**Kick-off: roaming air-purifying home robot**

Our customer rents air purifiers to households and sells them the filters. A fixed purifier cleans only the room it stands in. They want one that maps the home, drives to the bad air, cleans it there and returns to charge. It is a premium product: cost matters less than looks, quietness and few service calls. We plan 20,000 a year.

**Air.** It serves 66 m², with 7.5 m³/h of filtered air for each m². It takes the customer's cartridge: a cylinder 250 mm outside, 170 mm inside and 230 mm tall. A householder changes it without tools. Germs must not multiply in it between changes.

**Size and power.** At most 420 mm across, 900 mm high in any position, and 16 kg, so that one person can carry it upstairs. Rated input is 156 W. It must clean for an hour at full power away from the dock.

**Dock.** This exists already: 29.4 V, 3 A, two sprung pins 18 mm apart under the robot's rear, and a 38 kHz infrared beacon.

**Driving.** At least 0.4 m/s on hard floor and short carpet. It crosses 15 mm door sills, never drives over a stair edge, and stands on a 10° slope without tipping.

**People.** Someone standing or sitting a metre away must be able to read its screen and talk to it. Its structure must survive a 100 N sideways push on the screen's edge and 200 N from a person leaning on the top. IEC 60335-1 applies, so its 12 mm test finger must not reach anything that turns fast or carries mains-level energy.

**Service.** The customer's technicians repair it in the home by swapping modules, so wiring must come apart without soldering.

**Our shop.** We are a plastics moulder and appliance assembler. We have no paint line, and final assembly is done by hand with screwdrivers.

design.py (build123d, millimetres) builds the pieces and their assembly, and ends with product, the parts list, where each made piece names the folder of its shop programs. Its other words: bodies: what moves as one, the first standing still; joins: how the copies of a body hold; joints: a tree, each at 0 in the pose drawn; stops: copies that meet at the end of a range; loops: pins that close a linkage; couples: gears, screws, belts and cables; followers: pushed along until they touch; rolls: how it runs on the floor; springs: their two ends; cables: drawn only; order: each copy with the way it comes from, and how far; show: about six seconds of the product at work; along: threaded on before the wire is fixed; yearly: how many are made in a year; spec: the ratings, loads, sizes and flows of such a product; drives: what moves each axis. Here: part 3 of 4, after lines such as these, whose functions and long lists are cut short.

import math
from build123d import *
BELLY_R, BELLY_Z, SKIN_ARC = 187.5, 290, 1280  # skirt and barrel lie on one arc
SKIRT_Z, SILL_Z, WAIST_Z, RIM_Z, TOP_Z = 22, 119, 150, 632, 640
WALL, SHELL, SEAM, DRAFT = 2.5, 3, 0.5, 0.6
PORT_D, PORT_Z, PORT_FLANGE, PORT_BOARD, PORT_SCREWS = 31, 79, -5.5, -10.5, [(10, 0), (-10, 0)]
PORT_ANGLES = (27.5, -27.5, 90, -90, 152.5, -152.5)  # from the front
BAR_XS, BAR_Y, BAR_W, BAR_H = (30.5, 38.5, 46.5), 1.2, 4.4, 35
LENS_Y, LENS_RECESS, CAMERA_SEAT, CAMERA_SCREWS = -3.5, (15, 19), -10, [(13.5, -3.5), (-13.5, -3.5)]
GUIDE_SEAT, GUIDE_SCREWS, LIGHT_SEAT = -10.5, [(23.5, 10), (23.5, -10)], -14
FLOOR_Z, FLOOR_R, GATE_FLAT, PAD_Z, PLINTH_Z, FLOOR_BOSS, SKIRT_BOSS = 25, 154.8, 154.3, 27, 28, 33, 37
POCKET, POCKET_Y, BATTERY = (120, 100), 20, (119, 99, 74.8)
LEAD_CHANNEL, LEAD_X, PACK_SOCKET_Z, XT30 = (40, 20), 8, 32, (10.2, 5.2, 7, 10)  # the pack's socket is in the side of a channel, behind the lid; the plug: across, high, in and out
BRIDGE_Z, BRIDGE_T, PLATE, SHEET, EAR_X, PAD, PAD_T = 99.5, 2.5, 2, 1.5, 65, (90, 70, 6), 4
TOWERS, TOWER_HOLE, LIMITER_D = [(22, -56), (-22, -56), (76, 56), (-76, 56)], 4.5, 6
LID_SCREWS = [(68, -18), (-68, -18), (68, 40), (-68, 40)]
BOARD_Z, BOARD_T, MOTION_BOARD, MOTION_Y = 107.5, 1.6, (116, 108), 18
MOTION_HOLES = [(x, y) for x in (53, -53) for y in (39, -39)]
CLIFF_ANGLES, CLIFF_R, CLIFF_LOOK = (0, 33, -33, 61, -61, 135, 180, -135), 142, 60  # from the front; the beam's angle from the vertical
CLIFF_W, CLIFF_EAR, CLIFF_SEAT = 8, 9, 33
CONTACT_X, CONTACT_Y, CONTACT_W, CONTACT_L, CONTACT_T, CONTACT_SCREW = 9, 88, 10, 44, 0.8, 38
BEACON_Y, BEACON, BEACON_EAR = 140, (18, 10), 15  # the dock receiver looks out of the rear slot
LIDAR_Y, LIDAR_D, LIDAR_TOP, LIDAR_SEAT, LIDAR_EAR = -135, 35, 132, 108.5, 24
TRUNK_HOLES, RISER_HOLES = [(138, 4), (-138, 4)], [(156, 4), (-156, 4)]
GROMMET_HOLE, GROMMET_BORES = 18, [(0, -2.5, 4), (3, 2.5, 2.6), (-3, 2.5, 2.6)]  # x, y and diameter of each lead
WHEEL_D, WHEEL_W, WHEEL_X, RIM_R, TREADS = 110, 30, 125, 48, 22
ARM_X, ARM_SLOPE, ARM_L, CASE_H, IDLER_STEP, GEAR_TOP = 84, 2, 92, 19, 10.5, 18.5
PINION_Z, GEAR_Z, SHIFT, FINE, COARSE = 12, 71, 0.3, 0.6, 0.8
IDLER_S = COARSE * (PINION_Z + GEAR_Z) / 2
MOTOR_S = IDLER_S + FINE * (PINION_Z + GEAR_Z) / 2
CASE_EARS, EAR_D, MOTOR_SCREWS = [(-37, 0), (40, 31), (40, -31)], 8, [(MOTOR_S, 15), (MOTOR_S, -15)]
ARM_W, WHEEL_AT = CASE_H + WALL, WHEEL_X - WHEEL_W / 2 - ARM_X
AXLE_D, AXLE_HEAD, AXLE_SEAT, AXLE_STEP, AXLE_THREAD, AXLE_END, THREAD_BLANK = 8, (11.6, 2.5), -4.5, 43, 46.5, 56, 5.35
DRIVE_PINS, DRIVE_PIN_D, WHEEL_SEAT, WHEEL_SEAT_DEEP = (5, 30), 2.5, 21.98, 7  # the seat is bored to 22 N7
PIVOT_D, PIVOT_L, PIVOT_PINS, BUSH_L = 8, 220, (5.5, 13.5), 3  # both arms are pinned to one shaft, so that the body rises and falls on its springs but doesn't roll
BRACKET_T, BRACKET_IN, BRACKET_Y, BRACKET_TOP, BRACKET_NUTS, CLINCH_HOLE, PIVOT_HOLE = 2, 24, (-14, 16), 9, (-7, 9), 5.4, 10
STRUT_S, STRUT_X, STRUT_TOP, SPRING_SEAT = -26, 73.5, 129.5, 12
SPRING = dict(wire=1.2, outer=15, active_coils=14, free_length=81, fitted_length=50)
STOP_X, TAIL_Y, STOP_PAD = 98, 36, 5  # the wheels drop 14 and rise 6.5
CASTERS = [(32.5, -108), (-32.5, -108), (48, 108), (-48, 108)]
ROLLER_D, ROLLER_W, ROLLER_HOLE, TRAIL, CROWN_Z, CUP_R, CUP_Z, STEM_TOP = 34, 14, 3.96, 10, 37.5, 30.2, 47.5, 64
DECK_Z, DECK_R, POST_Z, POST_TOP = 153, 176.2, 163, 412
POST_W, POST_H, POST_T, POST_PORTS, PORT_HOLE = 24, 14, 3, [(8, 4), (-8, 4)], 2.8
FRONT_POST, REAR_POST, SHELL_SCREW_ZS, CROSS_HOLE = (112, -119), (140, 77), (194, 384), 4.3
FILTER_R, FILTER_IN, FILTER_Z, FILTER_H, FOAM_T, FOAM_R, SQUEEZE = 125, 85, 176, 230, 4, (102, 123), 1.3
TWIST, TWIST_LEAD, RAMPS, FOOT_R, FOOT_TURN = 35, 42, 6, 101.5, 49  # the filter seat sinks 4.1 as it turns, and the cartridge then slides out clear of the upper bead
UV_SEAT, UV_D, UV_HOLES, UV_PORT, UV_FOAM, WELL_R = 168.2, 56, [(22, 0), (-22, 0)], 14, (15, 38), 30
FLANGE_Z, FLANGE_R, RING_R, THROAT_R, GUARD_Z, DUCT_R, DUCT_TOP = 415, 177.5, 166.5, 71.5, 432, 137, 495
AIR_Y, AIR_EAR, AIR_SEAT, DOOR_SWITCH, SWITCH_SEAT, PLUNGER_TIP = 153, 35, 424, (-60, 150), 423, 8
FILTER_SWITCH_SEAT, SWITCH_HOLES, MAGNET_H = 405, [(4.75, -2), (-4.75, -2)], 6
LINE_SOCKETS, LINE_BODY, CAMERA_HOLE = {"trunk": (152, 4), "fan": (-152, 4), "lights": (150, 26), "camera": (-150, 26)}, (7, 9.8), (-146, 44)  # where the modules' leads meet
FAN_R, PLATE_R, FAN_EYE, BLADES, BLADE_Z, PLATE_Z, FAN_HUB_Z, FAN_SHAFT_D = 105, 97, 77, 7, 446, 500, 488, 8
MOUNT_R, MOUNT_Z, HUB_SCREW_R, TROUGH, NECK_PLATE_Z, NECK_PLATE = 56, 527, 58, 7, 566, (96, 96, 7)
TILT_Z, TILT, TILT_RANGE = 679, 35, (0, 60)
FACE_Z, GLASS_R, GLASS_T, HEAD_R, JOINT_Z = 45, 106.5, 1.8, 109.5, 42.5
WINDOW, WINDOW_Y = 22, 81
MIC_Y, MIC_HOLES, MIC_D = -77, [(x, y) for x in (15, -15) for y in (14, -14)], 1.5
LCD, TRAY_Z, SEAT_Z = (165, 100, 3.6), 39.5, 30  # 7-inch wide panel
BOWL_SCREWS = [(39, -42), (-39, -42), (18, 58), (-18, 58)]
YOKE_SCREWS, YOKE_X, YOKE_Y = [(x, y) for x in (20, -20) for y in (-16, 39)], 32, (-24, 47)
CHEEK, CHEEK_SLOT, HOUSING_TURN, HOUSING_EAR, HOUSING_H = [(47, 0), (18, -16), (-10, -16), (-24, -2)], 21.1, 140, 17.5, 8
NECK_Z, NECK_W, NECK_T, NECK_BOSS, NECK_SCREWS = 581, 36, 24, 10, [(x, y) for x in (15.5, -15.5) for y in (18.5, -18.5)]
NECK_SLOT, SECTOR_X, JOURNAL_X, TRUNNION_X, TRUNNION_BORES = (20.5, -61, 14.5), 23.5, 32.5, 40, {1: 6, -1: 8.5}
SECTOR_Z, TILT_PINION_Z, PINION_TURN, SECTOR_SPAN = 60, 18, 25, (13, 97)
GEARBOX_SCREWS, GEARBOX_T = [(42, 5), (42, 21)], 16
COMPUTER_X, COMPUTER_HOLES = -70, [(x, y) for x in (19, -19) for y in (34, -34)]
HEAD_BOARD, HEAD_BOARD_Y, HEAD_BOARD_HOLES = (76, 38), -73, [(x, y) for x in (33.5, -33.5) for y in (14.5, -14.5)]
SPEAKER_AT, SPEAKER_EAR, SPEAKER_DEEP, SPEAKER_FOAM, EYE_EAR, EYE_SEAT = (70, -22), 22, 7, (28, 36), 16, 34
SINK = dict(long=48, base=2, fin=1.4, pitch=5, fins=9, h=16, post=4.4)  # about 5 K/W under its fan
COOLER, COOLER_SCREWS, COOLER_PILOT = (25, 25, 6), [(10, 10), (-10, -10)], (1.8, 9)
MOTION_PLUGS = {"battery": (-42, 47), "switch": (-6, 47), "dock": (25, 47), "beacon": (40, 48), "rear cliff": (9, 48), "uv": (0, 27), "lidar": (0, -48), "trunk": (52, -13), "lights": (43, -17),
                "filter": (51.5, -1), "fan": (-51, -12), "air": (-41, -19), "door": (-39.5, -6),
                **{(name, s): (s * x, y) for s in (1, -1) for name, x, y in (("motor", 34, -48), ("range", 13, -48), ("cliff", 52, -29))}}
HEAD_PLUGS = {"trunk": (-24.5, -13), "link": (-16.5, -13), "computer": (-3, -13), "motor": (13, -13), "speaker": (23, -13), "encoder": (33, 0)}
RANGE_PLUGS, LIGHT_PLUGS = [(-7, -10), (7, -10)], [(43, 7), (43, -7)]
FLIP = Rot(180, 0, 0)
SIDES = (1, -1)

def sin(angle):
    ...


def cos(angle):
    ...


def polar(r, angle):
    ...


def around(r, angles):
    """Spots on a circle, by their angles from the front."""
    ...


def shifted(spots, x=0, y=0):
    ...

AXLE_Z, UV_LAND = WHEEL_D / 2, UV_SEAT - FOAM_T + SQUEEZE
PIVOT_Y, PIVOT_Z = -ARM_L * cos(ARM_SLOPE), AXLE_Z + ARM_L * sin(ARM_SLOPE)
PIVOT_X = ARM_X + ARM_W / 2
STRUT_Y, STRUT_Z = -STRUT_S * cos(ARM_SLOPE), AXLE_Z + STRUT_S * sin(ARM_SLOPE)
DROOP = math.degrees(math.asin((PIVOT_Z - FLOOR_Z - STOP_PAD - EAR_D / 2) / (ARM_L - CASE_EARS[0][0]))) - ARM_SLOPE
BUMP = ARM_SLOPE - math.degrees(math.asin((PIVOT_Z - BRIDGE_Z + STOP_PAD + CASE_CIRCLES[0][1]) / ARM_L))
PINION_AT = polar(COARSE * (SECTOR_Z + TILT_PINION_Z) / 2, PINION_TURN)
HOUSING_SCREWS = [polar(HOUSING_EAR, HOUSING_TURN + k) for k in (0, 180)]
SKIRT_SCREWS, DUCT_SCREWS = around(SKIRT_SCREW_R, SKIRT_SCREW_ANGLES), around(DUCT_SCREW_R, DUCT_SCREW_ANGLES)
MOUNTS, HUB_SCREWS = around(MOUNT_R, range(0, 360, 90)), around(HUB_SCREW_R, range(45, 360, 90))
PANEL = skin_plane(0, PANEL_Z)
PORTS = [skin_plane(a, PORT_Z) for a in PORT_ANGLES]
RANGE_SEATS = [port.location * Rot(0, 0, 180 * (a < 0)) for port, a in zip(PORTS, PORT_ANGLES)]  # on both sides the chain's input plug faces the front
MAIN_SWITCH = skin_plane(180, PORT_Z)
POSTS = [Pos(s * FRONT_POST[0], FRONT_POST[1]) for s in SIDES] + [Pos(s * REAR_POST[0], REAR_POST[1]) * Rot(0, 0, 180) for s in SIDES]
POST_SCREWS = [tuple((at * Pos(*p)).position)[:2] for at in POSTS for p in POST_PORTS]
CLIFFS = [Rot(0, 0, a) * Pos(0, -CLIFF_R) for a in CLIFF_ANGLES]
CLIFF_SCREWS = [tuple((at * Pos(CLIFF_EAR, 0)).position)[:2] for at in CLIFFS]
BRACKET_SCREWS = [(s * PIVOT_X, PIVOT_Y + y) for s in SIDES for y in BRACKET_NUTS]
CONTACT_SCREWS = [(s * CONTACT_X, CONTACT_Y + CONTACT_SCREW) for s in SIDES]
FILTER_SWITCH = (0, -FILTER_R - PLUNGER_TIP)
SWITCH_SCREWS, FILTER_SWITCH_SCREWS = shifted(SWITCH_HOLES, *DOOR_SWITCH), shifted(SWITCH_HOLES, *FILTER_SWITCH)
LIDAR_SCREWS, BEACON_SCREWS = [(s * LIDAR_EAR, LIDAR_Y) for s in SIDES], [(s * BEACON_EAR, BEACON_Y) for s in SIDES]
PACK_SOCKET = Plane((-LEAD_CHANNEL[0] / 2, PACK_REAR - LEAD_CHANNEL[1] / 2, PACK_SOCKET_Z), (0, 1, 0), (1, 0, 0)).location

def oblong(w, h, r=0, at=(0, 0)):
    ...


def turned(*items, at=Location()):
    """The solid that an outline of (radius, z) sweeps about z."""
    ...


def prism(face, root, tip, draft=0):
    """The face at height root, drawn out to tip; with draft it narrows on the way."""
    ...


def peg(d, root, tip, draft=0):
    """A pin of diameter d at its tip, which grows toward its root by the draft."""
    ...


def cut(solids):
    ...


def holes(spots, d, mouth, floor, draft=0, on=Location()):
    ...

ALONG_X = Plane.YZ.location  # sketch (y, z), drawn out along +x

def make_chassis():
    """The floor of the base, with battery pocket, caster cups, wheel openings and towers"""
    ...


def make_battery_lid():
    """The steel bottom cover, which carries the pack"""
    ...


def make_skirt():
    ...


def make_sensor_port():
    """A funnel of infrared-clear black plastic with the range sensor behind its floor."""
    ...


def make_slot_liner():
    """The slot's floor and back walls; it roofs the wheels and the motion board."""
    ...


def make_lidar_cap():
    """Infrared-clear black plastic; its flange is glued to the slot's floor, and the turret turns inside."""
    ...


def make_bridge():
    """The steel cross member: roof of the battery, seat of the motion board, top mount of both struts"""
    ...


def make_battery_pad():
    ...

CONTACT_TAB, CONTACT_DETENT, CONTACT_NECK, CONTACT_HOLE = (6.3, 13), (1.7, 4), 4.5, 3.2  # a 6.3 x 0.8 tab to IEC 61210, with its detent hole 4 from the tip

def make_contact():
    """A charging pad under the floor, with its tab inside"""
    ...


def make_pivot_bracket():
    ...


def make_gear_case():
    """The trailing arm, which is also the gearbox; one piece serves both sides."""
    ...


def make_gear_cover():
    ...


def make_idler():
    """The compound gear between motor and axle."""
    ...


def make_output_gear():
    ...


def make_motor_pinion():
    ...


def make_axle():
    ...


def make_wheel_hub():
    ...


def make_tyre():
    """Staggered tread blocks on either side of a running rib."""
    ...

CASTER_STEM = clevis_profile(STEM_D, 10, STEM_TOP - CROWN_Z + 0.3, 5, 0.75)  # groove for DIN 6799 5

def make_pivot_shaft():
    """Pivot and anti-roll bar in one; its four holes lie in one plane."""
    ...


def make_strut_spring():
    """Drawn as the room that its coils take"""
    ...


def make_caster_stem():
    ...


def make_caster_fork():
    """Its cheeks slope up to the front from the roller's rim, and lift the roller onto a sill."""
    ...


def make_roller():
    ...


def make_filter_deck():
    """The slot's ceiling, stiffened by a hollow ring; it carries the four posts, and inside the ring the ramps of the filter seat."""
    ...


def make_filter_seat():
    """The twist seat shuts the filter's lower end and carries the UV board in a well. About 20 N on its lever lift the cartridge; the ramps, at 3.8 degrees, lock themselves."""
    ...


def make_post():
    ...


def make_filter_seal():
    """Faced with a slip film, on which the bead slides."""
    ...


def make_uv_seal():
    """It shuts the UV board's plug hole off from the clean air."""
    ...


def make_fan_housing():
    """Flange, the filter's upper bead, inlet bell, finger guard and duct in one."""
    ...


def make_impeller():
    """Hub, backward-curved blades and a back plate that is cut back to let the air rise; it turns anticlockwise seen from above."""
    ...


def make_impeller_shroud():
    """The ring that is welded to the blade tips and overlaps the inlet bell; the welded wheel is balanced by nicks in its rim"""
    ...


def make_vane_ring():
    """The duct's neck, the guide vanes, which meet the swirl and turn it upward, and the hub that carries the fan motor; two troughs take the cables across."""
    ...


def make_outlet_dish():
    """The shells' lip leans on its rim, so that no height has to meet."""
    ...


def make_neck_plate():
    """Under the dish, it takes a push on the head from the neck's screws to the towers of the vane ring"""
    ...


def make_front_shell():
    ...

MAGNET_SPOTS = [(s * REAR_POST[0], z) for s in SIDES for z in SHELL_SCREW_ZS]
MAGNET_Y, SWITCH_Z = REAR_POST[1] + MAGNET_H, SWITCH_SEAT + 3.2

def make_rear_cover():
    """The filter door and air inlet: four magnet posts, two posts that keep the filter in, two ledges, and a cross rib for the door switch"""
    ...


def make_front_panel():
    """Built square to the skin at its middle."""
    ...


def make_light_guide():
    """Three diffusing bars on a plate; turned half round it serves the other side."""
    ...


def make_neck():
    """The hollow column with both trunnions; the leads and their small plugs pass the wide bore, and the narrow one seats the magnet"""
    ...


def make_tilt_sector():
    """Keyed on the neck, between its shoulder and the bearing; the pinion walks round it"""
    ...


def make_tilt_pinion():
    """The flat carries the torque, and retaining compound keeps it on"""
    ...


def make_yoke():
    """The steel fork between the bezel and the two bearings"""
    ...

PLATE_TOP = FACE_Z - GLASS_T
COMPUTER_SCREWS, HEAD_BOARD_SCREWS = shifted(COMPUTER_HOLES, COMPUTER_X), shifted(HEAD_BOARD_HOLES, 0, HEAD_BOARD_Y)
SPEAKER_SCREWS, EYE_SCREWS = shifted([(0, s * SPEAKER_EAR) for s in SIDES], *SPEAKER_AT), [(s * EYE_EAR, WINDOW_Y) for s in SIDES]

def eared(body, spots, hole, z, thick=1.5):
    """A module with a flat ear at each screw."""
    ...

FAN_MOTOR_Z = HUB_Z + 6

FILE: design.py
def make_front_camera():
    return eared([prism(oblong(14, 14, 1), CAMERA_SEAT - 5, CAMERA_SEAT + 2), turned((0, -9), (4.4, -9), (4.4, -3.5), [(3.4, -3.5), (1.8, -2.9), (0, -2.7)])],
                 shifted(CAMERA_SCREWS, 0, -LENS_Y), 2.4, CAMERA_SEAT - 1.5)


def make_head_camera():
    """The camera's barrel, and beside it the single-point range sensor."""
    return eared([prism(oblong(22, 18, 1), EYE_SEAT - 1.5, EYE_SEAT), Pos(0, 3.5) * peg(9, EYE_SEAT, PLATE_TOP - 0.3), prism(oblong(9, 4.5, 0, (0, -5)), EYE_SEAT, PLATE_TOP - 0.6)],
                 shifted(EYE_SCREWS, 0, -WINDOW_Y), 2.4, EYE_SEAT - 1.5)


def make_glass():
    with BuildPart() as part:
        with BuildSketch():
            Circle(GLASS_R)
            with Locations((0, WINDOW_Y)):
                RectangleRounded(WINDOW + 0.2, WINDOW + 0.2, 4.1, mode=Mode.SUBTRACT)
            with Locations(*shifted(MIC_HOLES, 0, MIC_Y)):
                Circle(MIC_D / 2, mode=Mode.SUBTRACT)
        extrude(amount=GLASS_T)
    return part.part


def slab(w, h, thick, r=1):
    with BuildPart() as part:
        extrude(oblong(w, h, r), thick)
    return part.part


def make_computer():
    with BuildPart() as part:
        add([prism(oblong(46, 76, 2), 0, BOARD_T), prism(oblong(22, 22), BOARD_T, 3.6), prism(oblong(20, 12, 0, (0, 28)), BOARD_T, 3.6), prism(oblong(24, 6, 0, (0, -30)), BOARD_T, 5)])
        holes(COMPUTER_HOLES, 2.4, 0, BOARD_T)
    return part.part


def make_speaker():
    """A closed box behind the cone."""
    rim, r = [d / 2 for d in SPEAKER_FOAM]
    return eared(turned((0, -6.5), (r, -6.5, 1), (r, SPEAKER_DEEP), (rim, SPEAKER_DEEP), (5, 3), (0, 4)), [(0, s * SPEAKER_EAR) for s in SIDES], 3.2, 0)


def make_microphones():
    """Each microphone listens through its own hole in the board."""
    with BuildPart() as part:
        extrude(oblong(36, 34, 1), 2.6)
        holes(MIC_HOLES, 1, 0, BOARD_T)
    return part.part


def make_cooling_fan():
    """Its rotor is drawn as a hub on four struts"""
    with BuildPart() as part:
        extrude(oblong(*COOLER[:2], 2), COOLER[2])
        holes([(0, 0)], COOLER[0] - 2, 0, COOLER[2])
        add([peg(12, 0, COOLER[2] - 0.5), prism(oblong(COOLER[0] - 1, 1.5), 0, 1), prism(oblong(1.5, COOLER[0] - 1), 0, 1)])
        holes([(u * x, y) for x, y in COOLER_SCREWS for u in SIDES], 2.5, 0, COOLER[2])
    return part.part


def make_tilt_motor():
    """Worm box and stepper; sketched in the cheek's plane, z outward from it."""
    with BuildPart() as part:
        add([prism(oblong(30, 26, 2, (32, 14)), 0, GEARBOX_T), prism(oblong(28, 20, 2, (61, 20)), 0.5, 20.5), Pos(*PINION_AT) * peg(16.9, 0, -1.4)])
        holes([PINION_AT], 5.1, -1.4, 12)
        holes([PINION_AT], 17, 3, 9)
        holes(GEARBOX_SCREWS, 3.2, 0, GEARBOX_T)
    return part.part


def make_tilt_output():
    with BuildPart() as part:
        add([peg(5, -10.5, 11.8), peg(16, 3.1, 8.9)])
        cut(prism(oblong(6, 2, 0, (0, 3)), -10.5, -3.5))
    return part.part


def make_encoder():
    return eared([prism(oblong(20, 14, 1), 0, BOARD_T), prism(oblong(5, 4), -1, 0)], [(s * HOUSING_EAR, 0) for s in SIDES], 3.2, 0, BOARD_T)


# ---------------------------------------------------------------- Places
PLACES, BODIES, JOINS = {}, {"frame": []}, []
UP, DOWN, FRONT, REAR = (0, 0, 1), (0, 0, -1), (0, -1, 0), (0, 1, 0)
HEAD = Pos(0, 0, TILT_Z) * Rot(TILT, 0, 0)
ARMS = {s: Plane((s * ARM_X, 0, AXLE_Z), (0, -cos(ARM_SLOPE), sin(ARM_SLOPE)), (s, 0, 0)).location for s in SIDES}
SIDE_NAMES = {1: "left", -1: "right"}  # as the robot drives


def place(piece, *places, body="frame"):
    """Notes copies of a piece, and gives their names."""
    known = PLACES.setdefault(piece, [])
    names = [f"{piece}-{len(known) + k + 1}" for k in range(len(places))]
    known += places
    BODIES.setdefault(body, []).extend(names)
    return names


def down_at(spots, z, on=Location()):
    return [on * Pos(x, y, z) for x, y in spots]


def up_at(spots, z, on=Location()):
    return [at * FLIP for at in down_at(spots, z, on)]


def facing(origin, way):
    return Plane(origin, z_dir=way).location


def point(at, *p):
    return [round(v, 3) for v in (at * Pos(*p)).position]


def toward(at, *v):
    return [round(b - a, 5) for a, b in zip(at.position, (at * Pos(*v)).position)]


def join(copies, other, how):
    JOINS.extend([copy, other[0], how] for copy in copies)


def put(copies, way, travel):
    return {"put": copies, "from": list(way), "travel": travel}


def built(name, steps, way=None, travel=0, path=None):
    """A group that is put together aside, and the step that brings it in."""
    return [{"group": name, "steps": steps}, {"put": ["@" + name], "path": path} if path else put(["@" + name], way, travel)]


# Every machine screw that has no lock nut has a dry nylon patch; no liquid locker comes near ABS.
def wheel_module(s):
    """Arm, gears, motor, wheel and strut of one side."""
    side, at = SIDE_NAMES[s], ARMS[s]
    arm, wheel, out, inward = "swing frame", f"{side} wheel", (s, 0, 0), (-s, 0, 0)
    case, cover = place("Gear case", at, body=arm), place("Gear cover", at * Pos(0, 0, CASE_H), body=arm)
    seats = [at * Pos(0, 0, z) for z in (AXLE_SEAT, CASE_H)]
    outer, inner = place("Wheel bearing outer ring", *seats, body=arm), place("Wheel bearing inner ring", *seats, body=wheel)
    insert, idler_pin = place("Insert", at * Pos(STRUT_S, 0, -2) * FLIP, body=arm), place("Idler pin", at * Pos(IDLER_S, 0, -1.2), body=arm)
    axle, gear = place("Axle", at, body=wheel), place("Output gear", at, body=wheel)
    pins = place("Drive pin", *[at * Pos(0, 8, z) * Rot(90, 0, 0) for z in DRIVE_PINS], body=wheel)
    motor, shaft = [at * Pos(MOTOR_S, 0, 0) * Rot(0, 0, turn) for turn in (0, 180 / PINION_Z)]
    stator, rotor = place("Wheel motor", motor, body=arm), place("Wheel motor rotor", shaft, body=f"{side} rotor")
    pinion = place("Motor pinion", shaft * Pos(0, 0, 3.3), body=f"{side} rotor")
    idler = place("Idler gear", at * Pos(IDLER_S, 0, 0), body=f"{side} idler")
    hub, tyre = [place(piece, at * Pos(0, 0, WHEEL_AT), body=wheel) for piece in ("Wheel hub", "Tyre")]
    eye = Pos(s * STRUT_X, STRUT_Y, STRUT_TOP)
    cup = eye * Pos(0, 0, -SPRING_SEAT - SPRING["fitted_length"])
    damper, rod = place("Damper", eye, body=f"{side} strut"), place("Damper rod", eye, body=f"{side} strut rod")
    spring, retainer = place("Strut spring", cup, body=f"{side} strut"), place("Spring retainer", cup, body=f"{side} strut rod")
    for copies, other in ((outer[:1] + insert + idler_pin, case), (outer[1:], cover), (inner + pins, axle)):
        join(copies, other, "press")
    join(pinion, rotor, "glue")  # retaining compound; the flat carries the torque
    join(tyre, hub, "overmould")
    join(retainer, rod, "clamp")  # a slotted clip that the spring holds against the rod's shoulder
    steps = [
        {"put": case}, put(outer[:1] + inner[:1], out, 40), put(insert, inward, 20), put(idler_pin, out, 30), put(axle, inward, 70),
        {"put": pins[:1], "path": [toward(at, 0, 13, 0), toward(at, 0, 0, 60)]},
        *built(f"{side} motor", [{"put": stator + rotor}, put(pinion, out, 15)], inward, 20),
        put(place("Screw M3x6", *down_at(MOTOR_SCREWS, WALL, at), body=arm), out, 30), put(idler, out, 30), put(gear, out, 60),
        *built(f"{side} cover", [{"put": cover}, put(outer[1:] + inner[1:], inward, 15)], out, 45),
        put(place("Screw 2.9x9.5", *down_at(CASE_EARS, ARM_W, at), body=arm), out, 20), put(pins[1:], toward(at, 0, 1, 0), 50),
        *built(f"{side} tyre", [{"put": hub}, put(tyre, out, 35)], out, 40),  # the tyre is moulded onto the hub
        put(place("Washer M6", at * Pos(0, 0, WHEEL_AT + 20), body=wheel), out, 20), put(place("Lock nut M6", at * Pos(0, 0, WHEEL_AT + 21.6), body=wheel), out, 20),
        *built(f"{side} strut", [{"put": damper + rod}, put(spring, DOWN, 75), put(retainer, (-1, 0, 0), 20)], UP, 90),
        put(place("Strut spacer", at * Pos(STRUT_S, 0, -2) * FLIP, body=arm), DOWN, 40), put(place("Shoulder screw", at * Pos(STRUT_S, 0, -2) * FLIP, body=arm), inward, 30)]
    return built(f"{side} wheel module", steps, UP, 140)


def pivot_bracket(s):
    """Each bush goes into its cheek from inside, so that its flange lies between cheek and arm."""
    bracket = place("Pivot bracket", Pos(s * PIVOT_X, PIVOT_Y, PLINTH_Z))
    nuts = place("Clinch nut M4", *[Pos(s * PIVOT_X, PIVOT_Y + y, PLINTH_Z + BRACKET_T) for y in BRACKET_NUTS])
    bushes = place("Pivot bush", *[facing((s * PIVOT_X + t * BRACKET_IN / 2, PIVOT_Y, PIVOT_Z), (t, 0, 0)) for t in SIDES])
    join(nuts + bushes, bracket, "press")
    return built(f"{SIDE_NAMES[s]} bracket", [{"put": bracket}, put(nuts, UP, 60), *[put([bush], (-t, 0, 0), 8) for bush, t in zip(bushes, SIDES)]], UP, 60)


def swing_frame():
    """Brackets, both wheel modules, and the shaft that ties them together."""
    steps = [*[step for s in SIDES for step in pivot_bracket(s)], *[step for s in SIDES for step in wheel_module(s)]]
    shaft = place("Pivot shaft", ARMS[1] * Pos(ARM_L, 0, -ARM_X - PIVOT_L / 2), body="swing frame")
    pins = place("Drive pin", *[ARMS[s] * Pos(ARM_L + 8, 0, z) * Rot(0, -90, 0) for s in SIDES for z in PIVOT_PINS], body="swing frame")
    for copies, other in ((pins, shaft), (pins[:2], ["Gear case-1"]), (pins[2:], ["Gear case-2"])):
        join(copies, other, "press")
    return steps + [put(shaft, (1, 0, 0), PIVOT_L + 10), put(pins, toward(ARMS[1], 1, 0, 0), 30)]


def caster(k):
    at, swivel, roller = Pos(*CASTERS[k]), f"caster {k + 1}", f"roller {k + 1}"
    fork, stem = place("Caster fork", at, body=swivel), place("Caster stem", at * Pos(0, 0, CROWN_Z), body=swivel)
    axis = at * Pos(0, TRAIL, ROLLER_D / 2) * ALONG_X
    pin = place("Roller pin", axis * Pos(0, 0, -10), body=swivel)
    join(stem + pin, fork, "press")
    steps = [{"put": fork}, put(stem, DOWN, 70), put(place("Roller", axis, body=roller), DOWN, 40), put(pin, (1, 0, 0), 25),
             put(place("Washer M6", at * Pos(0, 0, CUP_Z - 1.6), body=swivel), UP, 25)]
    return [*built(swivel, steps, DOWN, 70), put(place("Circlip 5", at * Pos(0, 0, CROWN_Z + CASTER_STEM[5][1]) * Rot(0, 0, math.copysign(90, -CASTERS[k][1])), body=swivel), (0, math.copysign(1, CASTERS[k][1]), 0), 20)]

def base():
    chassis, bridge, skirt, liner = place("Chassis", Location()), place("Bridge", Pos(0, 0, BRIDGE_Z)), place("Skirt", Location()), place("Slot liner", Location())
    inserts, droop_pads = place("Insert", *down_at(TOWERS, BRIDGE_Z)), place("Droop pad", *up_at([(s * STOP_X, TAIL_Y) for s in SIDES], FLOOR_Z))
    bump_pads, pad = place("Bump pad", *down_at([(s * STOP_X, 0) for s in SIDES], BRIDGE_Z)), place("Battery pad", Pos(0, MOTION_Y, BRIDGE_Z - PAD_T))
    board_spots = shifted(MOTION_HOLES, 0, MOTION_Y)
    standoffs, switch = place("Standoff", *down_at(board_spots, BRIDGE_Z)), place("Main switch", MAIN_SWITCH.location)
    # The knurled inserts are heat-set, the standoffs clinched, and the switch's own spring arms aren't drawn
    for copies, other, how in ((inserts, chassis, "press"), (droop_pads, chassis, "glue"), (bump_pads + pad, bridge, "glue"), (standoffs, bridge, "press"), (switch, skirt, "snap")):
        join(copies, other, how)
    steps = [{"put": chassis}, put(inserts + droop_pads, UP, 80), *[step for k in range(len(CASTERS)) for step in caster(k)],
             put(place("Cliff sensor", *CLIFFS), UP, 80), put(place("Screw 2.2x6.5", *down_at(CLIFF_SCREWS, CLIFF_SEAT + 1.5)), UP, 70),
             put(place("Charging contact", *[Pos(s * CONTACT_X, CONTACT_Y, SKIRT_Z - CONTACT_T) * Rot(0, 0, -90) for s in SIDES]), DOWN, 40),
             put(place("Screw 2.9x9.5", *up_at(CONTACT_SCREWS, SKIRT_Z - CONTACT_T)), DOWN, 35)]
    # The drives take a hex key, a spanner and a punch, so they are joined to the bridge at a bench. The motion board goes on first, as the struts' nuts reach over its edges.
    drives = [*swing_frame(), *built("bridge", [{"put": bridge}, put(standoffs, DOWN, 15), put(bump_pads + pad, DOWN, 10)], UP, 60),
              put(place("Motion board", Pos(0, MOTION_Y, BOARD_Z)), UP, 50), put(place("Screw M3x6", *down_at(board_spots, BOARD_Z + BOARD_T)), UP, 45)]
    for s in SIDES:
        top = facing((s * EAR_X, STRUT_Y, STRUT_TOP), (s, 0, 0))
        drives += [put(place("Strut spacer", top), UP, 30), put(place("Shoulder screw", top), (s, 0, 0), 85), put(place("Lock nut M4", top * Pos(0, 0, -BRIDGE_T) * FLIP), (-s, 0, 0), 20)]
    steps += [*built("drives", drives, UP, 140), put(place("Screw M4x8", *up_at(BRACKET_SCREWS, PLINTH_Z - 2.8)), DOWN, 40), put(place("Hex spacer", *down_at(TOWERS, BRIDGE_Z + BRIDGE_T)), UP, 50)]
    in_skirt = [{"put": skirt}]
    for k, port in enumerate(PORTS):
        at, behind = port.location, PORT_BOARD - BOARD_T
        funnel, inward = place("Sensor port", at), toward(at, 0, 0, -1)
        join(funnel, skirt, "glue")
        in_skirt += built(f"port {k + 1}", [{"put": funnel}, put(place("Range board", RANGE_SEATS[k] * Pos(0, 0, behind)), inward, 10), put(place("Screw 2.2x6.5", *up_at(PORT_SCREWS, behind, at)), inward, 12)], inward, 30)
    lidar = place("Lidar", Pos(0, LIDAR_Y)) + place("Lidar turret", Pos(0, LIDAR_Y), body="lidar")
    cap = place("Lidar cap", Pos(0, LIDAR_Y))
    join(cap, liner, "glue")
    return steps + [*built("skirt", in_skirt, UP, 140), put(place("Screw 2.9x9.5", *up_at(SKIRT_SCREWS, PAD_Z - 2.4)), DOWN, 40), put(switch, toward(MAIN_SWITCH.location, 0, 0, 1), 30),
                    *built("liner", [{"put": liner}, put(cap, UP, 30), put(lidar + place("Dock receiver", Pos(0, BEACON_Y)), DOWN, 40),
                                     put(place("Screw 2.9x9.5", *up_at(LIDAR_SCREWS + BEACON_SCREWS, LIDAR_SEAT - 2)), DOWN, 20)], UP, 60)]


def head():
    """The head is built face down on its bezel; then the neck goes into the yoke, and the bowl over the neck."""
    out, back, over = toward(HEAD, 0, 0, 1), toward(HEAD, 0, 0, -1), Rot(0, 180, 0)
    part = lambda piece, *places: place(piece, *places, body="head")
    screws = lambda size, spots, z: put(part("Screw " + size, *up_at(spots, z, HEAD)), back, 60)
    bezel, display, glass = part("Bezel", HEAD), part("Display", HEAD * Pos(0, 0, TRAY_Z)), part("Cover glass", HEAD * Pos(0, 0, PLATE_TOP))
    window, microphones = part("Camera window", HEAD * Pos(0, WINDOW_Y, PLATE_TOP)), part("Microphone array", HEAD * Pos(0, MIC_Y, PLATE_TOP - 2.2) * over)
    on_chip = HEAD * Pos(COMPUTER_X, 0, SEAT_Z - 3.6) * over * Rot(0, 0, 90)
    computer, sink = part("Computer", HEAD * Pos(COMPUTER_X, 0, SEAT_Z) * over), part("Heat sink", on_chip)
    cooler = [{"put": sink}, put(part("Cooling fan", on_chip * Pos(0, 0, SINK["h"])), back, 10), put(part("Screw 2.2x13", *down_at(COOLER_SCREWS, SINK["h"] + COOLER[2], on_chip)), back, 20)]
    speaker, foam = part("Speaker", HEAD * Pos(*SPEAKER_AT, SEAT_Z) * over), part("Speaker seal", HEAD * Pos(*SPEAKER_AT, SEAT_Z - SPEAKER_DEEP) * over)
    neck, sector = place("Neck", Pos(0, 0, TILT_Z)), place("Tilt sector", Pos(SECTOR_X, 0, TILT_Z) * ALONG_X)
    magnet, cheek = place("Encoder magnet", Pos(TRUNNION_X - 3, 0, TILT_Z) * ALONG_X), HEAD * Pos(YOKE_X + SHEET, 0, 0) * ALONG_X
    shaft = cheek * Pos(*PINION_AT) * Rot(0, 0, PINION_TURN + 180 + 180 / TILT_PINION_Z)
    motor, output, pinion = part("Tilt motor", cheek), place("Tilt motor output", shaft, body="tilt pinion"), place("Tilt pinion", shaft * Pos(0, 0, -10.5), body="tilt pinion")
    yoke, nut_spots = part("Yoke", HEAD), {1: HOUSING_SCREWS + GEARBOX_SCREWS, -1: HOUSING_SCREWS}
    nuts = {s: part("Clinch nut M3", *[HEAD * facing((s * YOKE_X, *spot), (-s, 0, 0)) for spot in nut_spots[s]]) for s in SIDES}
    for copies, other, how in ((display + glass + window + microphones, bezel, "glue"), (sink, computer, "glue"), (foam, speaker, "glue"), (magnet, neck, "glue"), (pinion, output, "glue"), (nuts[1] + nuts[-1], yoke, "press")):
        join(copies, other, how)
    steps = [{"put": bezel}, put(display, out, 15), put(glass, out, 10), put(window, out, 10), put(microphones + part("Head camera", HEAD * Pos(0, WINDOW_Y)), back, 20),
             screws("2.2x6.5", EYE_SCREWS, EYE_SEAT - 1.5), put(computer + part("Head board", HEAD * Pos(0, HEAD_BOARD_Y, SEAT_Z) * over) + speaker, back, 20), put(foam, back, 10),
             screws("2.2x6.5", COMPUTER_SCREWS + HEAD_BOARD_SCREWS, SEAT_Z - BOARD_T),
             *built("yoke", [{"put": yoke}, *[put(nuts[s], (-s, 0, 0), 10) for s in SIDES]], back, 30), screws("2.9x9.5", YOKE_SCREWS + SPEAKER_SCREWS, SEAT_Z - SHEET),
             *built("neck", [{"put": neck}, put(sector, (1, 0, 0), 25), put(magnet, (1, 0, 0), 10)], toward(HEAD, 0, *polar(1, HOUSING_TURN + 90)), 70)]
    for s in SIDES:
        at = HEAD * Plane((s * (YOKE_X + SHEET), 0, 0), (0, *polar(1, HOUSING_TURN)), (s, 0, 0)).location
        housing, outer, inner = part("Bearing housing", at), part("Tilt bearing outer ring", at * Pos(0, 0, -1)), place("Tilt bearing inner ring", at * Pos(0, 0, -1))
        join(outer, housing, "press")
        join(inner, neck, "press")  # a push fit on the moulded journal, shut in between its shoulder and the housing
        steps += built(f"{SIDE_NAMES[s]} tilt bearing", [{"put": housing}, put(outer + inner, (-s, 0, 0), 10)], (s, 0, 0), 80)
        if s > 0:
            steps.append(put(part("Tilt encoder", at * Pos(0, 0, HOUSING_H)), (s, 0, 0), 70))
        steps.append(put(part("Screw M3x14", *down_at([(t * HOUSING_EAR, 0) for t in SIDES], HOUSING_H + BOARD_T * (s > 0), at)), (s, 0, 0), 80))
    return steps + [*built("tilt drive", [{"put": motor + output}, put(pinion, (-1, 0, 0), 10)], (1, 0, 0), 90), put(part("Screw M3x20", *down_at(GEARBOX_SCREWS, GEARBOX_T, cheek)), (1, 0, 0), 70),
                    *built("cooler", cooler, back, 25), {"put": part("Bowl", HEAD), "path": [toward(HEAD, 0, 0, -22), [0, 0, -200]]}, screws("2.9x9.5", BOWL_SCREWS, SEAT_Z - 2.2)]


def line_seat(name):
    """The plugs of the leads from the base go in from below, those from the front shell from above."""
    at = Pos(*LINE_SOCKETS[name], DUCT_TOP)
    return at * FLIP if name in ("lights", "camera") else at * Pos(0, 0, SHELL)


def line_plugs(*names):
    plugs = place("Line plug", *[line_seat(name) for name in names])
    for copy, name in zip(plugs, names):
        join([copy], [f"Line socket-{list(LINE_SOCKETS).index(name) + 1}"], "snap")
    return put(plugs, toward(line_seat(names[0]), 0, 0, -1), 12)


def fan_module():
    ring, sockets = place("Vane ring", Location()), place("Line socket", *[line_seat(name) for name in LINE_SOCKETS])
    join(sockets, ring, "snap")
    motor = place("Fan motor", Location()) + place("Fan motor rotor", Location(), body="fan") + [copy for piece in ("grommet", "sleeve") for copy in place("Fan motor " + piece, *down_at(MOUNTS, MOUNT_Z))]
    impeller, shroud = place("Impeller", Location(), body="fan"), place("Impeller shroud", Location(), body="fan")
    join(shroud, impeller, "weld")
    top = [{"put": place("Outlet dish", Location())}, *built("head", head(), UP, 80), put(place("Neck plate", Pos(0, 0, NECK_PLATE_Z)), DOWN, 20),
           put(place("Screw 2.9x25", *up_at(NECK_SCREWS, NECK_PLATE_Z)), DOWN, 40)]
    return [{"put": ring}, put(motor, UP, 110), put(place("Washer M4", *down_at(MOUNTS, MOUNT_Z + 8)), UP, 50), put(place("Screw 3.5x16", *down_at(MOUNTS, MOUNT_Z + 8.8)), UP, 65),
            *built("outlet", top, UP, 30), put(place("Screw 3.5x13", *up_at(HUB_SCREWS, NECK_PLATE_Z - WALL)), DOWN, 110), put(sockets[:2], UP, 20), put(sockets[2:], DOWN, 20),
            *built("impeller", [{"put": impeller}, put(shroud, DOWN, 10)], DOWN, 40),
            put(place("Wide washer", Pos(0, 0, FAN_HUB_Z) * FLIP, body="fan"), DOWN, 70), put(place("Lock nut M6", Pos(0, 0, FAN_HUB_Z - 1.6) * FLIP, body="fan"), DOWN, 70)]


def filter_seat():
    part = lambda piece, *places: place(piece, *places, body="filter seat")
    seat, gasket = part("Filter seat", Location()), part("UV seal", Pos(0, 0, UV_LAND))
    join(gasket, seat, "glue")
    return [{"put": seat}, put(gasket, UP, 30), put(part("UV board", Pos(0, 0, UV_SEAT)), UP, 30), put(part("Screw 2.2x6.5", *down_at(UV_HOLES, UV_SEAT + BOARD_T)), UP, 30)]


def purifier():
    posts, catches = place("Post", *[Pos(0, 0, POST_Z) * at for at in POSTS]), [facing((x, REAR_POST[1], z), REAR) for x, z in MAGNET_SPOTS]
    switch = lambda at, body: place("Door switch", at) + place("Door switch plunger", at, body=body)
    door_switch, filter_switch = switch(Pos(*DOOR_SWITCH, SWITCH_SEAT), "door switch"), switch(Pos(*FILTER_SWITCH, FILTER_SWITCH_SEAT) * Rot(0, 180, 0), "filter switch")
    deck = [{"put": place("Filter deck", Location())}, put(posts, UP, 30), put(place("Screw 3.5x13", *up_at(POST_SCREWS, POST_Z - SHELL)), DOWN, 35),
            put(place("Pot magnet", *catches), REAR, 50), put(place("Screw M4x8", *[at * Pos(0, 0, -POST_T) * FLIP for at in catches]), FRONT, 30)]
    housing = [{"put": place("Fan housing", Location())}, put(filter_switch, DOWN, 20), put(place("Screw 2.2x13", *up_at(FILTER_SWITCH_SCREWS, FILTER_SWITCH_SEAT - 6.4)), DOWN, 20)]
    # The deck's screws tighten on steel sleeves as long as deck and liner are thick, so the plastic carries no preload.
    return [*built("deck", deck, UP, 30), put(place("Limiter sleeve", *down_at(TOWERS, WAIST_Z - SHELL)) + place("Cable grommet", *down_at(TRUNK_HOLES, WAIST_Z)), UP, 30),
            put(place("Washer M4", *down_at(TOWERS, DECK_Z)), UP, 30), put(place("Screw M4x12", *down_at(TOWERS, DECK_Z + 0.8)), UP, 40), *built("filter seat", filter_seat(), UP, 40),
            *built("housing", housing, UP, 30), put(place("Screw 3.5x13", *down_at(POST_SCREWS, FLANGE_Z)), UP, 100),
            put(place("Air sensors", Pos(0, AIR_Y)) + door_switch + place("Cable grommet", *down_at(RISER_HOLES, POST_TOP)), UP, 90),
            put(place("Screw 2.9x9.5", *down_at([(s * AIR_EAR, AIR_Y) for s in SIDES], AIR_SEAT + 2)) + place("Screw 2.2x13", *down_at(SWITCH_SCREWS, SWITCH_SEAT + 6.4)), UP, 90),
            *built("fan module", fan_module(), UP, 90), put(place("Screw 3.5x13", *down_at(DUCT_SCREWS, DUCT_TOP + SHELL)), UP, 30), line_plugs("trunk", "fan")]


def covers():
    at, halves = PANEL.location, [PANEL.location * Pos(0, BAR_Y) * Rot(0, 0, k) for k in (0, 180)]
    shell, panel, inward, behind = place("Front shell", Location()), place("Front panel", at), toward(at, 0, 0, -1), LIGHT_SEAT - BOARD_T
    door, magnets = place("Rear cover", Location(), body="door"), place("Door magnet", *[facing((x, MAGNET_Y, z), REAR) for x, z in MAGNET_SPOTS], body="door")
    caps, pleats = place("Filter cap", *[Pos(0, 0, FILTER_Z + z) for z in (0, FILTER_H - 8)]), place("Filter pleats", Pos(0, 0, FILTER_Z + 8))
    carbon, seals = place("Filter carbon", Pos(0, 0, FILTER_Z + 8)), place("Filter seal", Pos(0, 0, FILTER_Z - FOAM_T), Pos(0, 0, FILTER_Z + FILTER_H))
    for copies, other in ((panel, shell), (magnets, door), (seals[:1], caps[:1]), (seals[1:], caps[1:])):
        join(copies, other, "glue")
    in_panel = [{"put": panel}, put(place("Light guide", *halves) + place("Front camera", at * Pos(0, LENS_Y)), inward, 70), put(place("Light board", *[h * Pos(0, 0, behind) for h in halves]), inward, 50),
                put(place("Screw 2.2x9.5", *[p for h in halves for p in up_at(GUIDE_SCREWS, behind, h)]) + place("Screw 2.2x6.5", *up_at(CAMERA_SCREWS, CAMERA_SEAT - 1.5, at)), inward, 60)]
    shell_screws = [facing((s * FRONT_POST[0], FRONT_POST[1] + POST_T, z), REAR) for s in SIDES for z in SHELL_SCREW_ZS]
    pack, pack_plug = place("Battery", Pos(0, POCKET_Y, SKIRT_Z)), place("Battery plug", PACK_SOCKET)
    join(pack_plug, pack, "press")
    return [*built("front shell", [{"put": shell}, *built("front panel", in_panel, toward(at, 0, 0, 1), 70)], FRONT, 200), put(place("Screw 3.5x13", *shell_screws), REAR, 30),
            line_plugs("lights", "camera"),
            *built("filter", [{"put": caps + pleats + carbon}, put(seals[:1], DOWN, 10), put(seals[1:], UP, 10)], REAR, 320),
            *built("rear cover", [{"put": door}, put(magnets, FRONT, 100)], REAR, 200),
            put(pack, DOWN, 110), {"put": pack_plug, "path": [[XT30[2] + 1, 0, 0], [0, 0, -40]]}, put(place("Battery lid", Pos(0, POCKET_Y, SKIRT_Z - PLATE)), DOWN, 30),
            put(place("Screw 2.9x9.5", *up_at(LID_SCREWS, SKIRT_Z - PLATE)), DOWN, 35)]


ORDER = base() + purifier() + covers()


def copies(piece, shape):
    return [at * shape for at in PLACES[piece]]


# ---------------------------------------------------------------- Drives and wiring
def made(folder, material, finish, **more):
    return {"folder": folder, "material": material, "finish": finish, **more}


def bought(name, finish, grams, **more):
    return {"bought": name, "finish": finish, "grams": grams, **more}


def thread(male, d, pitch, start, end):
    return {"male": male, "d": d, "pitch": pitch, "from": start, "to": end}


def hinge(name, on, at, axis, **more):
    return {"name": name, "type": "hinge", "on": on, "moves": name, "at": at, "axis": axis, **more}


ACROSS, RATIO, STROKE = (1, 0, 0), -GEAR_Z / PINION_Z, [-18.5, 12.5]
JOINTS, STOPS, LOOPS, COUPLES, SPRINGS, DRIVES = [hinge("swing frame", "frame", (0, PIVOT_Y, PIVOT_Z), ACROSS, range=[-DROOP, BUMP])], [], [], [], [], []
for n, s in enumerate(SIDES, 1):
    side, top, low = SIDE_NAMES[s], (s * STRUT_X, STRUT_Y, STRUT_TOP), (s * STRUT_X, STRUT_Y, STRUT_Z)
    JOINTS += [hinge(f"{side} wheel", "swing frame", (s * WHEEL_X, 0, AXLE_Z), ACROSS),
               hinge(f"{side} idler", "swing frame", point(ARMS[s], IDLER_S, 0, 10), ACROSS),
               hinge(f"{side} rotor", "swing frame", point(ARMS[s], MOTOR_S, 0, 0), ACROSS),
               hinge(f"{side} strut", "frame", top, ACROSS),
               {"name": f"{side} strut rod", "type": "slide", "on": f"{side} strut", "moves": f"{side} strut rod", "at": low, "axis": UP, "range": STROKE}]
    LOOPS.append({"between": [f"{side} strut rod", "swing frame"], "at": low, "axis": ACROSS})
    STOPS += [{"joint": "swing frame", "at": -DROOP, "between": [f"Gear case-{n}", f"Droop pad-{n}"]}, {"joint": "swing frame", "at": BUMP, "between": [f"Gear case-{n}", f"Bump pad-{n}"]}]
    COUPLES += [{"follows": f"{side} idler", "drive": f"{side} wheel", "ratio": RATIO, "between": [f"Idler gear-{n}", f"Output gear-{n}"]},
                {"follows": f"{side} rotor", "drive": f"{side} idler", "ratio": RATIO, "between": [f"Motor pinion-{n}", f"Idler gear-{n}"]}]
    SPRINGS.append({"copy": f"Strut spring-{n}", "from": [f"{side} strut", (*top[:2], STRUT_TOP - SPRING_SEAT)], "to": [f"{side} strut rod", (*top[:2], STRUT_TOP - SPRING_SEAT - SPRING["fitted_length"])]})
    # 0.05 N m rated and 0.1 peak at 3000 rpm, through 35:1 at 86%
    DRIVES.append({"joint": f"{side} wheel", "by": [f"Wheel motor-{n}", f"Wheel motor rotor-{n}"], "rated": 1.5, "peak": 3, "speed": 514})
for n, (x, y) in enumerate(CASTERS, 1):
    JOINTS += [hinge(f"caster {n}", "frame", (x, y, CUP_Z + 8), UP), hinge(f"roller {n}", f"caster {n}", (x, y + TRAIL, ROLLER_D / 2), ACROSS)]
JOINTS += [hinge("lidar", "frame", (0, LIDAR_Y, SILL_Z - 9), UP), hinge("fan", "frame", (0, 0, FAN_MOTOR_Z), UP),
           hinge("head", "frame", (0, 0, TILT_Z), ACROSS, range=[end - TILT for end in TILT_RANGE]),
           hinge("tilt pinion", "head", point(HEAD, YOKE_X, *PINION_AT), ACROSS),
           {"name": "door switch", "type": "slide", "on": "frame", "moves": "door switch", "at": (*DOOR_SWITCH, SWITCH_Z), "axis": REAR, "range": [-2, 4]},
           {"name": "filter switch", "type": "slide", "on": "frame", "moves": "filter switch", "at": (*FILTER_SWITCH, FILTER_SWITCH_SEAT - 3.2), "axis": REAR, "range": [-2, 4]},
           {"name": "filter seat", "type": "turn-slide", "on": "frame", "moves": "filter seat", "at": (0, 0, POST_Z), "axis": UP, "range": {"turn": [-TWIST, 0], "slide": [-TWIST_LEAD * TWIST / 360, 0]},
            "holds_by": ["Filter seal-1", "Filter seat-1"]},
           {"name": "door", "type": "slide", "on": "frame", "moves": "door", "at": (0, BELLY_R, BELLY_Z), "axis": REAR, "range": [0, 200], "loose": True,
            "holds_by": ["Door magnet-1", "Pot magnet-1"]}]  # four such pairs hold it, about 60 N in all, and its 7.5 N rest on two ledges
COUPLES.append({"follows": "tilt pinion", "drive": "head", "ratio": SECTOR_Z / TILT_PINION_Z, "between": ["Tilt pinion-1", "Tilt sector-1"]})
DRIVES += [{"joint": "head", "by": ["Tilt motor-1", "Tilt motor output-1"], "rated": 1, "peak": 1, "speed": 30},  # 0.32 N m through 60:18; the worm holds it, and slips at 1.5
           {"joint": "fan", "by": ["Fan motor-1", "Fan motor rotor-1"], "rated": 0.33, "peak": 0.4, "speed": 16200},  # 510 m3/h at 290 Pa, for 66 m2: the filter takes 200, inlet, guard and grille 85
           {"joint": "lidar", "by": ["Lidar-1", "Lidar turret-1"], "rated": 0.002, "peak": 0.004, "speed": 3600}]


def lead(d, *corners, finish="black rubber"):
    """A cable through corners (x, y, z) or (body, (x, y, z)), each rounded to over three diameters; its cores and plug shells aren't drawn"""
    bodies = [c[0] if isinstance(c[0], str) else "frame" for c in corners]
    spots = [Vector(*(c[1] if isinstance(c[0], str) else c)) for c in corners]
    ways = [(b - a).normalized() for a, b in zip(spots, spots[1:])]
    through = [(bodies[0], spots[0], ways[0])]
    for body, spot, before, after in zip(bodies[1:], spots[1:], ways, ways[1:]):
        reach = max(3.3 * d * math.tan(math.radians(before.get_angle(after)) / 2), 0.5)
        through += [(body, spot - before * reach, before), (body, spot + after * reach, after)]
    through.append((bodies[-1], spots[-1], ways[-1]))
    return {"d": d, "finish": finish, "through": [[body, [round(v, 2) for v in spot], [round(v, 3) for v in way]] for body, spot, way in through]}


def plug(name, rise):
    """The start of a lead on the motion board, and its first corner."""
    x, y = MOTION_PLUGS[name]
    return [(x, y + MOTION_Y, BOARD_Z + BOARD_T), (x, y + MOTION_Y, rise)]


def in_head(*spots):
    return [("head", point(HEAD, *p)) for p in spots]


def head_plug(name, drop, aside=0):
    x, y = shifted([HEAD_PLUGS[name]], -aside, HEAD_BOARD_Y - aside)[0]
    return in_head((x, y, drop), (x, y, SEAT_Z - BOARD_T))


def riser(s, bore, level, top):
    """From over the wheel up beside the filter, gripped by a grommet at each end."""
    (x0, y), (x1, _), (dx, dy, _) = TRUNK_HOLES[0], RISER_HOLES[0], GROMMET_BORES[bore]
    return [(s * (x0 + dx), y + dy, level), (s * (x0 + dx), y + dy, 175), (s * (x1 + dx), y + dy, 240), (s * (x1 + dx), y + dy, top)]


def round_duct(r, z, angles):
    return [(x, y, z) for x, y in around(r, angles)]


def range_plug(k, end):
    at, (x, y) = RANGE_SEATS[k], RANGE_PLUGS[end]
    return [point(at, x, y, PORT_BOARD - BOARD_T), point(at, x, y, PORT_BOARD - BOARD_T - 10)]


def cliff_end(angle, way, level):
    """A lead's last corner and its end on a cliff sensor; way says to which side its plug lies."""
    return [point(CLIFFS[CLIFF_ANGLES.index(angle)], 2 * way, 0, z) for z in (level, CLIFF_SEAT + 1.5)]


def line_end(name, half, clear):
    """A lead's last corner and its end on the plug or the socket of a line connector."""
    back, way = {"plug": (-17, -1), "socket": (7, 1)}[half]
    return [point(line_seat(name), 0, 0, back + way * reach) for reach in (clear, 0)]


def light_plug(turn, end):
    at, (x, y) = PANEL.location * Pos(0, BAR_Y) * Rot(0, 0, turn), LIGHT_PLUGS[end]
    return [point(at, x, y, LIGHT_SEAT - BOARD_T), point(at, x, y, LIGHT_SEAT - BOARD_T - 10)]


# Supply: the pack, 21 to 29.4 V, through a 10 A fuse and a shunt to the motion board. The dock is its charger, 29.4 V and 3 A: by the contacts, a 5 A fuse and a diode it feeds
# the pack's side of the main switch. The controller reads the dock's voltage and the pack's current, and leaves the dock when the current has tapered.
# The main switch is the stop: every rail below lies behind it, on the dock too, and the pack charges with it off.
#   21 to 29.4 V, 4.4 A peak: the two three-phase wheel drivers, each held to 2.2 A by its shunt; an 8-core lead takes each motor's phases and Hall signals.
#     On cliff, tilt or stall they brake into the pack at 2 m/s2 or as hard as the tyres grip, which is 55 mm, delay included, from the 0.4 m/s to which the controller holds the robot; it reverses at half speed.
#   21 to 29.4 V, 5.3 A, by a 7 A fuse and a transistor that the door switch turns on: the fan motor, whose own driver takes 18 to 32 V.
#   12 V, 1.8 A peak, step-down on the motion board: the light boards; by a 2 A fuse and the trunk the head board, whose stepper driver turns the tilt motor;
#     by a 0.5 A fuse, the door switch and the filter switch the UV board, 165 mA. It stays dark unless cover and filter are both in place.
#   5 V, 1 A, step-down on the motion board, by a 1 A fuse: lidar, Hall encoders, air sensors. 3.3 V, 0.4 A from it: controller, inertial sensor, range boards, dock receiver,
#     and three chains of cliff sensors, each of which passes on "floor seen".
#   5 V, 3 A, step-down on the head board: computer and its cooling fan, display, cameras, microphones, speaker amplifier. 3.3 V from it: tilt controller and encoder.
# Pack, main switch and dock each have a plug of their own kind on the motion board (VH 2 ways, VH 3 ways, Micro-Fit), and so have the interlock switches (ZE).
# Base, fan module and front shell are wired apart, and meet at four keyed line connectors in the vane ring's flange, which a hand reaches with the rear cover off.
SWITCH_TAGS, PAIR = [point(MAIN_SWITCH.location, -s * 3.5, 0, -17.1) for s in SIDES], ((0.7, "red rubber"), (-0.7, "black rubber"))
CABLES = [
    lead(4, point(PACK_SOCKET, 0, 0, XT30[3]), *[(LEAD_X, y, z) for y, z in ((PACK_SOCKET.position.Y, PACK_SOCKET_Z), (PACK_SOCKET.position.Y, 88), (87, 88), (87, 136))], *plug("battery", 136)[::-1], finish="red rubber"),
    *[lead(2.5, (x + s * 4, y, z), (x + s * 4, y, 126), (x + s * 4, 83, 126), (x + s * 4, 83, 100), (tag[0], 125, 81), tag, finish="red rubber") for x, y, z in plug("switch", 0)[:1] for s, tag in zip(SIDES, SWITCH_TAGS)],
    *[lead(2.2, (x + s * 1.5, y, z), (x + s * 1.5, y, 128), (x + s * 1.5, 81, 128), (x + s * 1.5, 81, 70), (s * CONTACT_X, CONTACT_Y, 56), (s * CONTACT_X, CONTACT_Y, SKIRT_Z - CONTACT_T + CONTACT_TAB[1]))
      for x, y, z in plug("dock", 0)[:1] for s in SIDES],
    lead(2, *plug("beacon", 124), (40, 82, 124), (40, 82, 106), (0, 118, 111), (0, BEACON_Y - BEACON[1] / 2, 111)),
    lead(1.5, *plug("rear cliff", 122), (15, 86, 122), (15, 86, 96), *cliff_end(135, -1, 76)),
    *[lead(1.5, *cliff_end(a, way, 56)[::-1], *cliff_end(b, -way, 56)) for a, b, way in ((135, 180, 1), (180, -135, 1), (-33, 0, 1))],
    lead(2.6, *plug("lidar", 128), (0, -76, 128), (0, -76, 106), (0, LIDAR_Y + 19.3, 106)),
    lead(2.6, *plug("uv", 132), (28, 25, 138), (28, -18, 138), (0, -20, 134), (0, 0, 134), ("filter seat", (0, 0, UV_SEAT))),  # its loop lets the seat turn, and lift off
    lead(4, *plug("trunk", 130), *riser(1, 0, 130, 440), *line_end("trunk", "plug", 20)),
    lead(4, *line_end("trunk", "socket", 8)[::-1], (138, 0, 536), (138, -1.6, 572.5), (4, -1.6, 572.5), (4, -1.6, TILT_Z), (-36, -1.6, TILT_Z),
         ("head", (-54, -1.6, TILT_Z)), *in_head((-54, -64, 7)), *head_plug("trunk", 12)),  # two small plugs, for supply and link, pass the trunnion one after the other
    lead(4, *plug("fan", 130), *riser(-1, 0, 130, 440), *line_end("fan", "plug", 20)),
    lead(4, *line_end("fan", "socket", 8)[::-1], (-138, -2, 536), (-138, -2, 567), (-68, -2, 567), (-56, -2, 553), (-45, -2, 553)),
    lead(2.6, *plug("air", 124), *riser(-1, 1, 124, 445), *round_duct(158, 445, (-110, -125, -140)), (-62, AIR_Y - 2, 445), (-29, AIR_Y - 2, 445)),
    lead(2.6, *plug("door", 137), (-70, 10, 137), *riser(-1, 2, 137, 432), *round_duct(162, 432, (-110, -125, -140)), (-84, DOOR_SWITCH[1] - 2, SWITCH_Z), (DOOR_SWITCH[0] - 10, DOOR_SWITCH[1] - 2, SWITCH_Z)),
    lead(2.6, *plug("filter", 124), (64, 7, 124), *riser(1, 2, 124, 398), *round_duct(139, 398, (72, 56, 40, 24)), *[(x, FILTER_SWITCH[1] - 2, FILTER_SWITCH_SEAT - 3.2) for x in (24, 10)]),
    lead(2.6, *plug("lights", 138), *riser(1, 1, 138, 435), *line_end("lights", "socket", 20)),
    lead(2.6, *line_end("lights", "plug", 16)[::-1], (156, 4, 530), *round_duct(148, 540, (70, 50)), (*around(134, [28])[0], 552), *light_plug(0, 1)[::-1]),
    lead(2.6, *light_plug(0, 0), point(PANEL.location, 20, 9, -24), point(PANEL.location, -20, 9, -24), *light_plug(180, 1)[::-1]),
    lead(2.6, point(PANEL.location, 0, LENS_Y, CAMERA_SEAT - 5), point(PANEL.location, 0, LENS_Y, CAMERA_SEAT - 16), (0, -132, 552), *round_duct(136, 552, (-20, -40, -60)), (-150, -20, 538), (-155, 6, 530),
         *line_end("camera", "plug", 16)),
    lead(2.6, *line_end("camera", "socket", 18)[::-1], (*CAMERA_HOLE, 470), (*CAMERA_HOLE, 520), (-134, 24, 562), (-134, 2.2, 571), (-8, 2.2, 571),
         (-1, 1.9, 600), (-1, 1.9, TILT_Z), (-36, 1.9, TILT_Z), ("head", (-52, 1.9, TILT_Z)), *in_head((-52, 30, 6), (COMPUTER_X, 30, 8), (COMPUTER_X, 30, SEAT_Z - 3.6))),
    lead(3, *in_head((COMPUTER_X, -30, SEAT_Z - 5), (COMPUTER_X, -30, 13), (-44, -72, 16)), *head_plug("computer", 16)),
    *[lead(1, *in_head((k - 62, -COOLER[0] / 2, 7.4), (k - 62, -30, 7.4), (k - 62, -30, SEAT_Z - 5)), finish=finish) for k, finish in PAIR],
    lead(2.6, *in_head((54, 62, 20), (65, 62, 20), (62, 20, 12), (48.5, 0, 14), (48.5, -62, 12)), *head_plug("motor", 14)),
    lead(2, *in_head((YOKE_X + SHEET + HOUSING_H + BOARD_T, 0, 0), (50.5, 0, 0), (48, -56, 4)), *head_plug("encoder", 18)),
    *[lead(1, *in_head(*[(x + k, y - k, z) for x, y, z in ((59, -36, 26), (50, -50, 20), (44, -78, 20))]), *head_plug("speaker", 20, k), finish=finish) for k, finish in PAIR],
    lead(0.5, *in_head((-12, -42, TRAY_Z), (-12, -42, 34), (-30, -30, 34), (-58, -24, 34), (-58, -24, SEAT_Z)), finish="#c98a2b plastic"),
    lead(2.6, *in_head((-6, WINDOW_Y, EYE_SEAT - 1.5), (-6, WINDOW_Y, 22), (-38, 68, 20), (-56, 46, 16), (-61, 30, 16), (-61, 30, SEAT_Z - 3.6))),
    lead(2.6, *in_head((-18, HEAD_BOARD_Y, 39.5), (-46, HEAD_BOARD_Y, 36), (-60, -68, 22), (-78, -46, 15), (-78, -30, 15), (-78, -30, SEAT_Z - 5)))]
for s in SIDES:
    ports, motor_top = [k for k, a in enumerate(PORT_ANGLES) if a * s > 0], point(ARMS[s], MOTOR_S, 0, -40)
    CABLES += [
        lead(4, *plug(("motor", s), 134), (s * 44, motor_top[1], 134), ("swing frame", (s * 44, motor_top[1], motor_top[2] + 21))),
        lead(2.6, *plug(("range", s), 126), (s * 12, -78, 126), (s * 12, -78, 100), (s * 50, -118, 80), *range_plug(ports[0], 0)[::-1]),
        lead(2.6, *range_plug(ports[0], 1), *round_duct(151, 96, (s * 46, s * 60, s * 74)), *range_plug(ports[1], 0)[::-1]),
        lead(2.6, *range_plug(ports[1], 1), *round_duct(151, 96, (s * 106, s * 120, s * 134)), *range_plug(ports[2], 0)[::-1]),
        lead(1.5, *plug(("cliff", s), 124), (s * 62, -70, 124), (s * 62, -76, 100), *cliff_end(s * 61, s, 92)),
        lead(1.5, *cliff_end(s * 61, -s, 50)[::-1], *round_duct(156, 50, (s * 52, s * 46, s * 40)), *cliff_end(s * 33, s, 50))]


if __name__ == "__main__":
    assembly = Compound(children=[
        *copies("Chassis", make_chassis()),  # Chassis
        *copies("Battery lid", make_battery_lid()),  # Battery lid
        *copies("Skirt", make_skirt()),  # Skirt

        *copies("Sensor port", make_sensor_port()),  # Sensor port
        *copies("Slot liner", make_slot_liner()),  # Slot liner
        *copies("Lidar cap", make_lidar_cap()),  # Lidar cap
        *copies("Bridge", make_bridge()),  # Bridge
        *copies("Battery pad", make_battery_pad()),  # Battery pad
        *copies("Charging contact", make_contact()),  # Charging contact
        *copies("Pivot bracket", make_pivot_bracket()),  # Pivot bracket
        *copies("Gear case", make_gear_case()),  # Gear case
        *copies("Gear cover", make_gear_cover()),  # Gear cover
        *copies("Idler gear", make_idler()),  # Idler gear
        *copies("Output gear", make_output_gear()),  # Output gear
        *copies("Motor pinion", make_motor_pinion()),  # Motor pinion
        *copies("Axle", make_axle()),  # Axle
        *copies("Wheel hub", make_wheel_hub()),  # Wheel hub
        *copies("Tyre", make_tyre()),  # Tyre
        *copies("Pivot shaft", make_pivot_shaft()),  # Pivot shaft
        *copies("Strut spring", make_strut_spring()),  # Strut spring
        *copies("Caster stem", make_caster_stem()),  # Caster stem
        *copies("Caster fork", make_caster_fork()),  # Caster fork
        *copies("Roller", make_roller()),  # Roller
        *copies("Filter deck", make_filter_deck()),  # Filter deck
        *copies("Filter seat", make_filter_seat()),  # Filter seat
        *copies("Post", make_post()),  # Post
        *copies("Filter seal", make_filter_seal()),  # Filter seal
        *copies("UV seal", make_uv_seal()),  # UV seal
        *copies("Neck plate", make_neck_plate()),  # Neck plate
        *copies("Fan housing", make_fan_housing()),  # Fan housing
        *copies("Impeller", make_impeller()),  # Impeller
        *copies("Impeller shroud", make_impeller_shroud()),  # Impeller shroud
        *copies("Vane ring", make_vane_ring()),  # Vane ring
        *copies("Outlet dish", make_outlet_dish()),  # Outlet dish
        *copies("Front shell", make_front_shell()),  # Front shell
        *copies("Rear cover", make_rear_cover()),  # Rear cover
        *copies("Front panel", make_front_panel()),  # Front panel
        *copies("Light guide", make_light_guide()),  # Light guide
        *copies("Neck", make_neck()),  # Neck
        *copies("Tilt sector", make_tilt_sector()),  # Tilt sector
        *copies("Tilt pinion", make_tilt_pinion()),  # Tilt pinion
        *copies("Yoke", make_yoke()),  # Yoke
